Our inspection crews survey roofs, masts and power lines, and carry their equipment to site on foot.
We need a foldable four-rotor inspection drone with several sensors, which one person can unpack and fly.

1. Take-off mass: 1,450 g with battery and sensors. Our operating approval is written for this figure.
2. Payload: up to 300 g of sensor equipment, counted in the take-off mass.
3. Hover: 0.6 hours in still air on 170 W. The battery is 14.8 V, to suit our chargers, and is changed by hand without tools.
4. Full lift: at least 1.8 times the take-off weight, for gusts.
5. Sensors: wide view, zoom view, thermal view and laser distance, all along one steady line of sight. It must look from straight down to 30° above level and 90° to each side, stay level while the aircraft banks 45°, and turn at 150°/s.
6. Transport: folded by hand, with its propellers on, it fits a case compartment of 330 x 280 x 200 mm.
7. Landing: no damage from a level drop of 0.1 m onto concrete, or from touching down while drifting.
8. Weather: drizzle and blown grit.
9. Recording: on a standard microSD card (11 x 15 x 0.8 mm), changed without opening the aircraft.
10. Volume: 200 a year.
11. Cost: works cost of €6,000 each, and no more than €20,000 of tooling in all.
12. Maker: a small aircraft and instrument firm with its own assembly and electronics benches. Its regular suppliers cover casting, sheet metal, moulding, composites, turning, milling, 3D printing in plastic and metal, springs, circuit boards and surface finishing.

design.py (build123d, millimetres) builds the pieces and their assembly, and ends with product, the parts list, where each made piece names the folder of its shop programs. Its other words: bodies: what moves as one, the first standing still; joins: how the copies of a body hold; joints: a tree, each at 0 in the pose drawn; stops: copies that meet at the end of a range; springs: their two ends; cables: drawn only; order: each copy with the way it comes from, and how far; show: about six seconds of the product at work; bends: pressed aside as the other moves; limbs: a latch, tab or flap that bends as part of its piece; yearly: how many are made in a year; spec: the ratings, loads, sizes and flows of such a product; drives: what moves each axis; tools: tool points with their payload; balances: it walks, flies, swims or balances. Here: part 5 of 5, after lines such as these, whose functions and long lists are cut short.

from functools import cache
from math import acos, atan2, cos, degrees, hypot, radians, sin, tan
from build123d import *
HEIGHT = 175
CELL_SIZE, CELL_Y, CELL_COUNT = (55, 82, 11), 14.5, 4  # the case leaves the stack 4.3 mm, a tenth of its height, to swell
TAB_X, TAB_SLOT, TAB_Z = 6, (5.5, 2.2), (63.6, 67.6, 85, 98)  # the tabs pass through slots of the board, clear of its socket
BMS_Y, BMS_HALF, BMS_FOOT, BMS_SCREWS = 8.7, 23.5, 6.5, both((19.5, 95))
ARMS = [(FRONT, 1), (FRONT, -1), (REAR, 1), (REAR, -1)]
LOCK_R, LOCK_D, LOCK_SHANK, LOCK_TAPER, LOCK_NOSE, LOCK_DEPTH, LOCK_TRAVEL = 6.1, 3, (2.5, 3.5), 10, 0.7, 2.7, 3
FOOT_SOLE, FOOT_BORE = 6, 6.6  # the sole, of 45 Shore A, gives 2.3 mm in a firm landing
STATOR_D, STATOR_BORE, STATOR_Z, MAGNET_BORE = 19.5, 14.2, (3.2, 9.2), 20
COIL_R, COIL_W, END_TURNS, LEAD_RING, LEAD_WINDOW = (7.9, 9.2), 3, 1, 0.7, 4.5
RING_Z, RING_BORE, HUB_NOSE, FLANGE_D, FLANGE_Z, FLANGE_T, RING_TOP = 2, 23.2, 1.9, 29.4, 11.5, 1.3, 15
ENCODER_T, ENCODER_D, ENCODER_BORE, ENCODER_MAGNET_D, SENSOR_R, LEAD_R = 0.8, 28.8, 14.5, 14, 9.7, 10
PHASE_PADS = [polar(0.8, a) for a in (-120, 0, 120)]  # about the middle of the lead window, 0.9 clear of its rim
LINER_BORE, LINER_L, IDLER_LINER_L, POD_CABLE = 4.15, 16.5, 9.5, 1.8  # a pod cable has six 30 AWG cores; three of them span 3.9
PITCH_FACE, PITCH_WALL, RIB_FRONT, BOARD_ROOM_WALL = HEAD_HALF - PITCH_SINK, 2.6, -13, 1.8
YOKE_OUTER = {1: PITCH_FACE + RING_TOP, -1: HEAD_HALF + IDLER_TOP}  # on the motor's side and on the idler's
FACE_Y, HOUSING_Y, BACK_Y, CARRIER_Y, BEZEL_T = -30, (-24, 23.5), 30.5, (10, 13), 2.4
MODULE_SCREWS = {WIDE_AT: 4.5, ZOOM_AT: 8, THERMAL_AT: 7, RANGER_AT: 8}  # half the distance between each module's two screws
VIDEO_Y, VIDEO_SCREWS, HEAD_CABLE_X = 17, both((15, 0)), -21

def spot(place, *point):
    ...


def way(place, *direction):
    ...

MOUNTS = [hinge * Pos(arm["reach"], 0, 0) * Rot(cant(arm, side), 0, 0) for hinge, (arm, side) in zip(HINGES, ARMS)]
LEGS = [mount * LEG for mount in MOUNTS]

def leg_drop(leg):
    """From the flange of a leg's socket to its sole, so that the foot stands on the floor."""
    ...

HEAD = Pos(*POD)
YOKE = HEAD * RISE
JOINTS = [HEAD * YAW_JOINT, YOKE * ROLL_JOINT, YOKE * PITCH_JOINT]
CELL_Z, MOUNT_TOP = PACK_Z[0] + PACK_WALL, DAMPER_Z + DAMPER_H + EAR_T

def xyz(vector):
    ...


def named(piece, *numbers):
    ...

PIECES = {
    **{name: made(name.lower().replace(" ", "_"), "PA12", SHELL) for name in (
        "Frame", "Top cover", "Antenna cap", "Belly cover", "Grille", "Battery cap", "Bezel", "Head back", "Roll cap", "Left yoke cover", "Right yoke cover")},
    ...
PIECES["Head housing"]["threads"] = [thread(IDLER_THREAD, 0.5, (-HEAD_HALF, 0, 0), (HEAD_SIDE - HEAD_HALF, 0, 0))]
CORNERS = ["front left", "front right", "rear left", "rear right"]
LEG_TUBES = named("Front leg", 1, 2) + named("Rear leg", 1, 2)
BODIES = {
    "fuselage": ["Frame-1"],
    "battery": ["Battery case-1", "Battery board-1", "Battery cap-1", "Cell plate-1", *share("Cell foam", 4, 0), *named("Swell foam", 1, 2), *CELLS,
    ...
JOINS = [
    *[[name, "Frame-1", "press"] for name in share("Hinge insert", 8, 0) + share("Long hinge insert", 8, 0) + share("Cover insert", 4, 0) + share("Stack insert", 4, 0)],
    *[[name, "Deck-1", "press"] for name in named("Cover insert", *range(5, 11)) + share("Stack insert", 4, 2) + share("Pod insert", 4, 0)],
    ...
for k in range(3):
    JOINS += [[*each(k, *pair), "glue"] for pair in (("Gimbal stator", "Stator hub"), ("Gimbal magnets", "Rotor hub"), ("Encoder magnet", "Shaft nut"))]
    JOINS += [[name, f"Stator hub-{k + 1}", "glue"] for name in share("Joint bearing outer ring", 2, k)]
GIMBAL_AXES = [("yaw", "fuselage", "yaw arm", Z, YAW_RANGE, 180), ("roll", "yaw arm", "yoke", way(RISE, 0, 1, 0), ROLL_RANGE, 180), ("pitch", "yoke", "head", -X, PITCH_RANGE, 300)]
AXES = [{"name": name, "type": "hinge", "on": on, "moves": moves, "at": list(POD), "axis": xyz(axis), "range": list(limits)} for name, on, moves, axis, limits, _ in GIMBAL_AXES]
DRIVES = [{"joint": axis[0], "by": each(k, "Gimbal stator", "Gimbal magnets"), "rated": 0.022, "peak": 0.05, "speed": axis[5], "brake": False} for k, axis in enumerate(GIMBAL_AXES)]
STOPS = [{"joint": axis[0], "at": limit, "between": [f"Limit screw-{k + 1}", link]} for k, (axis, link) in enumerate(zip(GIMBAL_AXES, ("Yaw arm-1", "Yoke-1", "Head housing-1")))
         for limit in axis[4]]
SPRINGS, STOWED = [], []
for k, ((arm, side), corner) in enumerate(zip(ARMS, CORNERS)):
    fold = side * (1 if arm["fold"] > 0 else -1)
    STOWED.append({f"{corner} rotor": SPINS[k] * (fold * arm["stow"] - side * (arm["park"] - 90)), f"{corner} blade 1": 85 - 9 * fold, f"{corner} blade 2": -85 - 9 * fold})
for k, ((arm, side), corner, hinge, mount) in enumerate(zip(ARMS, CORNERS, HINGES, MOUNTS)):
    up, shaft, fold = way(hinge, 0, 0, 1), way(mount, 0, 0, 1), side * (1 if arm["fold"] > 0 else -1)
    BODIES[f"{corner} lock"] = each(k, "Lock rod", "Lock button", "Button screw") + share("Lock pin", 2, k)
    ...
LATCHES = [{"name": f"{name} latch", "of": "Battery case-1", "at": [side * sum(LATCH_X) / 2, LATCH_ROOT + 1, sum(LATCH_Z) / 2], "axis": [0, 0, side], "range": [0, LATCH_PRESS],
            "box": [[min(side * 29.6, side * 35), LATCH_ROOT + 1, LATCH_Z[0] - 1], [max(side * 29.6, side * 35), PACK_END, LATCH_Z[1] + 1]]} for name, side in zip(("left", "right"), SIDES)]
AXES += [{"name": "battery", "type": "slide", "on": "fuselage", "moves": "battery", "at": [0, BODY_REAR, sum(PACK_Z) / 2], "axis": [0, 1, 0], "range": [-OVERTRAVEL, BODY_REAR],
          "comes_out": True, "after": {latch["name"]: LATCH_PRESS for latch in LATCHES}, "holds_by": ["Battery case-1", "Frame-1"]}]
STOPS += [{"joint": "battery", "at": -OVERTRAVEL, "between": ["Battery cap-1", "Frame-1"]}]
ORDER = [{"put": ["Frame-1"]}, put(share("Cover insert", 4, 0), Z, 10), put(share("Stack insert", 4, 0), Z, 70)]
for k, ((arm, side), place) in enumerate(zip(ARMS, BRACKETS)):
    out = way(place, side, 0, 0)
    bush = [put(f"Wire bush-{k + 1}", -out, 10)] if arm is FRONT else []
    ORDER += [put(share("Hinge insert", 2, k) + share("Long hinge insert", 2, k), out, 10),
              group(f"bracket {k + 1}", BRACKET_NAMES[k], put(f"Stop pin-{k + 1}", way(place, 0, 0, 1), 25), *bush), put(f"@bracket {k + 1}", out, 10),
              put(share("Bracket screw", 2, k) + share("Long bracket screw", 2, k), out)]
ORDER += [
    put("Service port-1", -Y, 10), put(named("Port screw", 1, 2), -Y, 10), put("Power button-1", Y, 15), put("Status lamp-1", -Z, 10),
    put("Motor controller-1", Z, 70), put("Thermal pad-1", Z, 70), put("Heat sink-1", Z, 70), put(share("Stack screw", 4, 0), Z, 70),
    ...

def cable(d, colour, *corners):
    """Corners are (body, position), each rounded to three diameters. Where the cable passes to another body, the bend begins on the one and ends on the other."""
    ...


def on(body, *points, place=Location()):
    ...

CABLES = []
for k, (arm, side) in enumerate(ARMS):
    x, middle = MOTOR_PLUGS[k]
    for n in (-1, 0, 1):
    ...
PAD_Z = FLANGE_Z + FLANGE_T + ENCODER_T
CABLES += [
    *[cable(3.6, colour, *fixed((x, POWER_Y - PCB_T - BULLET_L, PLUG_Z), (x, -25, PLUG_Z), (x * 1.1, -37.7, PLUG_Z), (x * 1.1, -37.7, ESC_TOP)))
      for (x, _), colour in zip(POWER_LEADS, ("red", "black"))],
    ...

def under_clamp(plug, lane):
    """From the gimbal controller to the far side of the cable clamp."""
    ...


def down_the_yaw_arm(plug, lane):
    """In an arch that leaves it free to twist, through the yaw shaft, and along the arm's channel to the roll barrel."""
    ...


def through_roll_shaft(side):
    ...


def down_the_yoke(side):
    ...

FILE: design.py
CABLES += [
    cable(POD_CABLE, "white", *under_clamp("yaw", -1.5), *on("fuselage", (-5, 3, 19.5), (-4, 14.3, PAD_Z + 4), (9, 11, PAD_Z + 2.7), (12, 0, PAD_Z + 0.9), place=JOINTS[0])),
    cable(POD_CABLE, "white", *down_the_yaw_arm("roll", 0.5), *on("yaw arm", (19.5, 0, 7), (16.2, 0, PAD_Z + 1.2), (12, 0, PAD_Z + 0.9), place=JOINTS[1])),
    cable(POD_CABLE, "white", *down_the_yaw_arm("pitch", 1.5), *through_roll_shaft(1), *down_the_yoke(1),
          *on("yoke", (PITCH_FACE + PAD_Z + 0.2, 19, 0), (PITCH_FACE + PAD_Z + 0.2, ENCODER_D / 2, 0), place=YOKE)),
    cable(POD_CABLE, "grey", *down_the_yaw_arm("head", -0.5), *through_roll_shaft(-1), *down_the_yoke(-1),
          *on("yoke", (1 - YOKE_OUTER[-1], 15, 0), (1 - YOKE_OUTER[-1], 0, 0), place=YOKE),
          *on("head", (HEAD_CABLE_X, 0, 0), (HEAD_CABLE_X, VIDEO_Y + 0.6, 0), (-18.7, VIDEO_Y + 0.6, 9), place=HEAD)),
    # Each gimbal motor's three sleeved leads rise through the window of its flange
    *[cable(0.5, "orange", *on(axis[1], (sum(COIL_R) / 2, y, STATOR_Z[1] + END_TURNS + LEAD_RING), (LEAD_R + x, y, FLANGE_Z + FLANGE_T), place=place))
      for axis, place in zip(GIMBAL_AXES, JOINTS) for x, y in PHASE_PADS],
    *[cable(2, colour, *on("battery", (x * (-1) ** k, CELL_Y, max(z, CELL_Z + k * CELL_SIZE[2] + 0.5)), (x * (-1) ** k, BMS_Y, z)))
      for k, z in enumerate(TAB_Z) for x, colour in ((TAB_X, "red"), (-TAB_X, "black"))],
    *[cable(1, "orange", *on("head", (x, CARRIER_Y[0], z), (x, VIDEO_Y, z), place=HEAD)) for x, z in MODULE_SCREWS],
]


def spinning(degrees_turned):
    return {f"{corner} rotor": degrees_turned for corner in CORNERS}


def folds(k0, amount):
    return {f"{CORNERS[k]} fold": amount * abs(ARMS[k][0]["fold"]) for k in (k0, k0 + 1)}


def locks(at):
    return {f"{corner} lock": at for corner in CORNERS}


SHOW = [
    {"move": {**spinning(1080), "yaw": 70, "pitch": -35}, "seconds": 1.2, "steady": True},
    {"move": {**spinning(2520), "yaw": -70, "roll": 25, "pitch": -90}, "seconds": 1.6, "steady": True},
    {"move": {**spinning(3600), "yaw": 0, "roll": -25, "pitch": 25}, "seconds": 1.2, "steady": True},
    {"move": {**spinning(3960), "roll": 0, "pitch": 0}, "seconds": 0.6},
    {"move": {**locks(LOCK_TRAVEL), **{joint: value + 3960 * joint.endswith("rotor") for stowed in STOWED for joint, value in stowed.items()}}, "seconds": 0.7},
    {"move": folds(2, 1), "seconds": 0.8},
    {"move": folds(0, 1), "seconds": 0.8},
    {"move": locks(0), "seconds": 0.2},
]

product = {
    "name": "Folding multi-sensor inspection quadcopter",
    "yearly": 200,
    "pieces": PIECES, "bodies": BODIES, "joins": JOINS, "joints": AXES, "stops": STOPS, "springs": SPRINGS, "limbs": LATCHES, "drives": DRIVES,
    "bends": [[name, "Battery case-1"] for name in named("Bay foam", 1, 2)],
    "tools": [{"on": "Gimbal mount-1", "at": xyz(JOINTS[0].position), "payload_kg": 0.3}],
    "balances": True,
    "cables": CABLES, "order": ORDER, "show": SHOW,
    "spec": {"size": [None, None, HEIGHT], "grams": 1450, "volts": 14.8, "watts": 170, "run_hours": 0.6,
             "loads": [{"on": f"Motor mount-{k + 1}", "newtons": 8.5, "way": xyz(way(mount, 0, 0, 1)), "at": xyz(mount.position)} for k, mount in enumerate(MOUNTS) if k % 2 == 0]
             # A firm landing, level, from 0.1 m: on gear of 26 N/mm it is 19 g, 85 N on each front leg and 75 N on each rear one. Drifting, a front foot also drags with 60 N.
             + [{"on": LEG_TUBES[k], "newtons": newtons, "way": direction, "at": xyz(spot(LEGS[k], 0, 0, FOOT_SOLE - leg_drop(LEGS[k])))}
                for k, newtons, direction in ((0, 85, [0, 0, 1]), (2, 75, [0, 0, 1]), (1, 60, [1, 0, 0]))]},
}
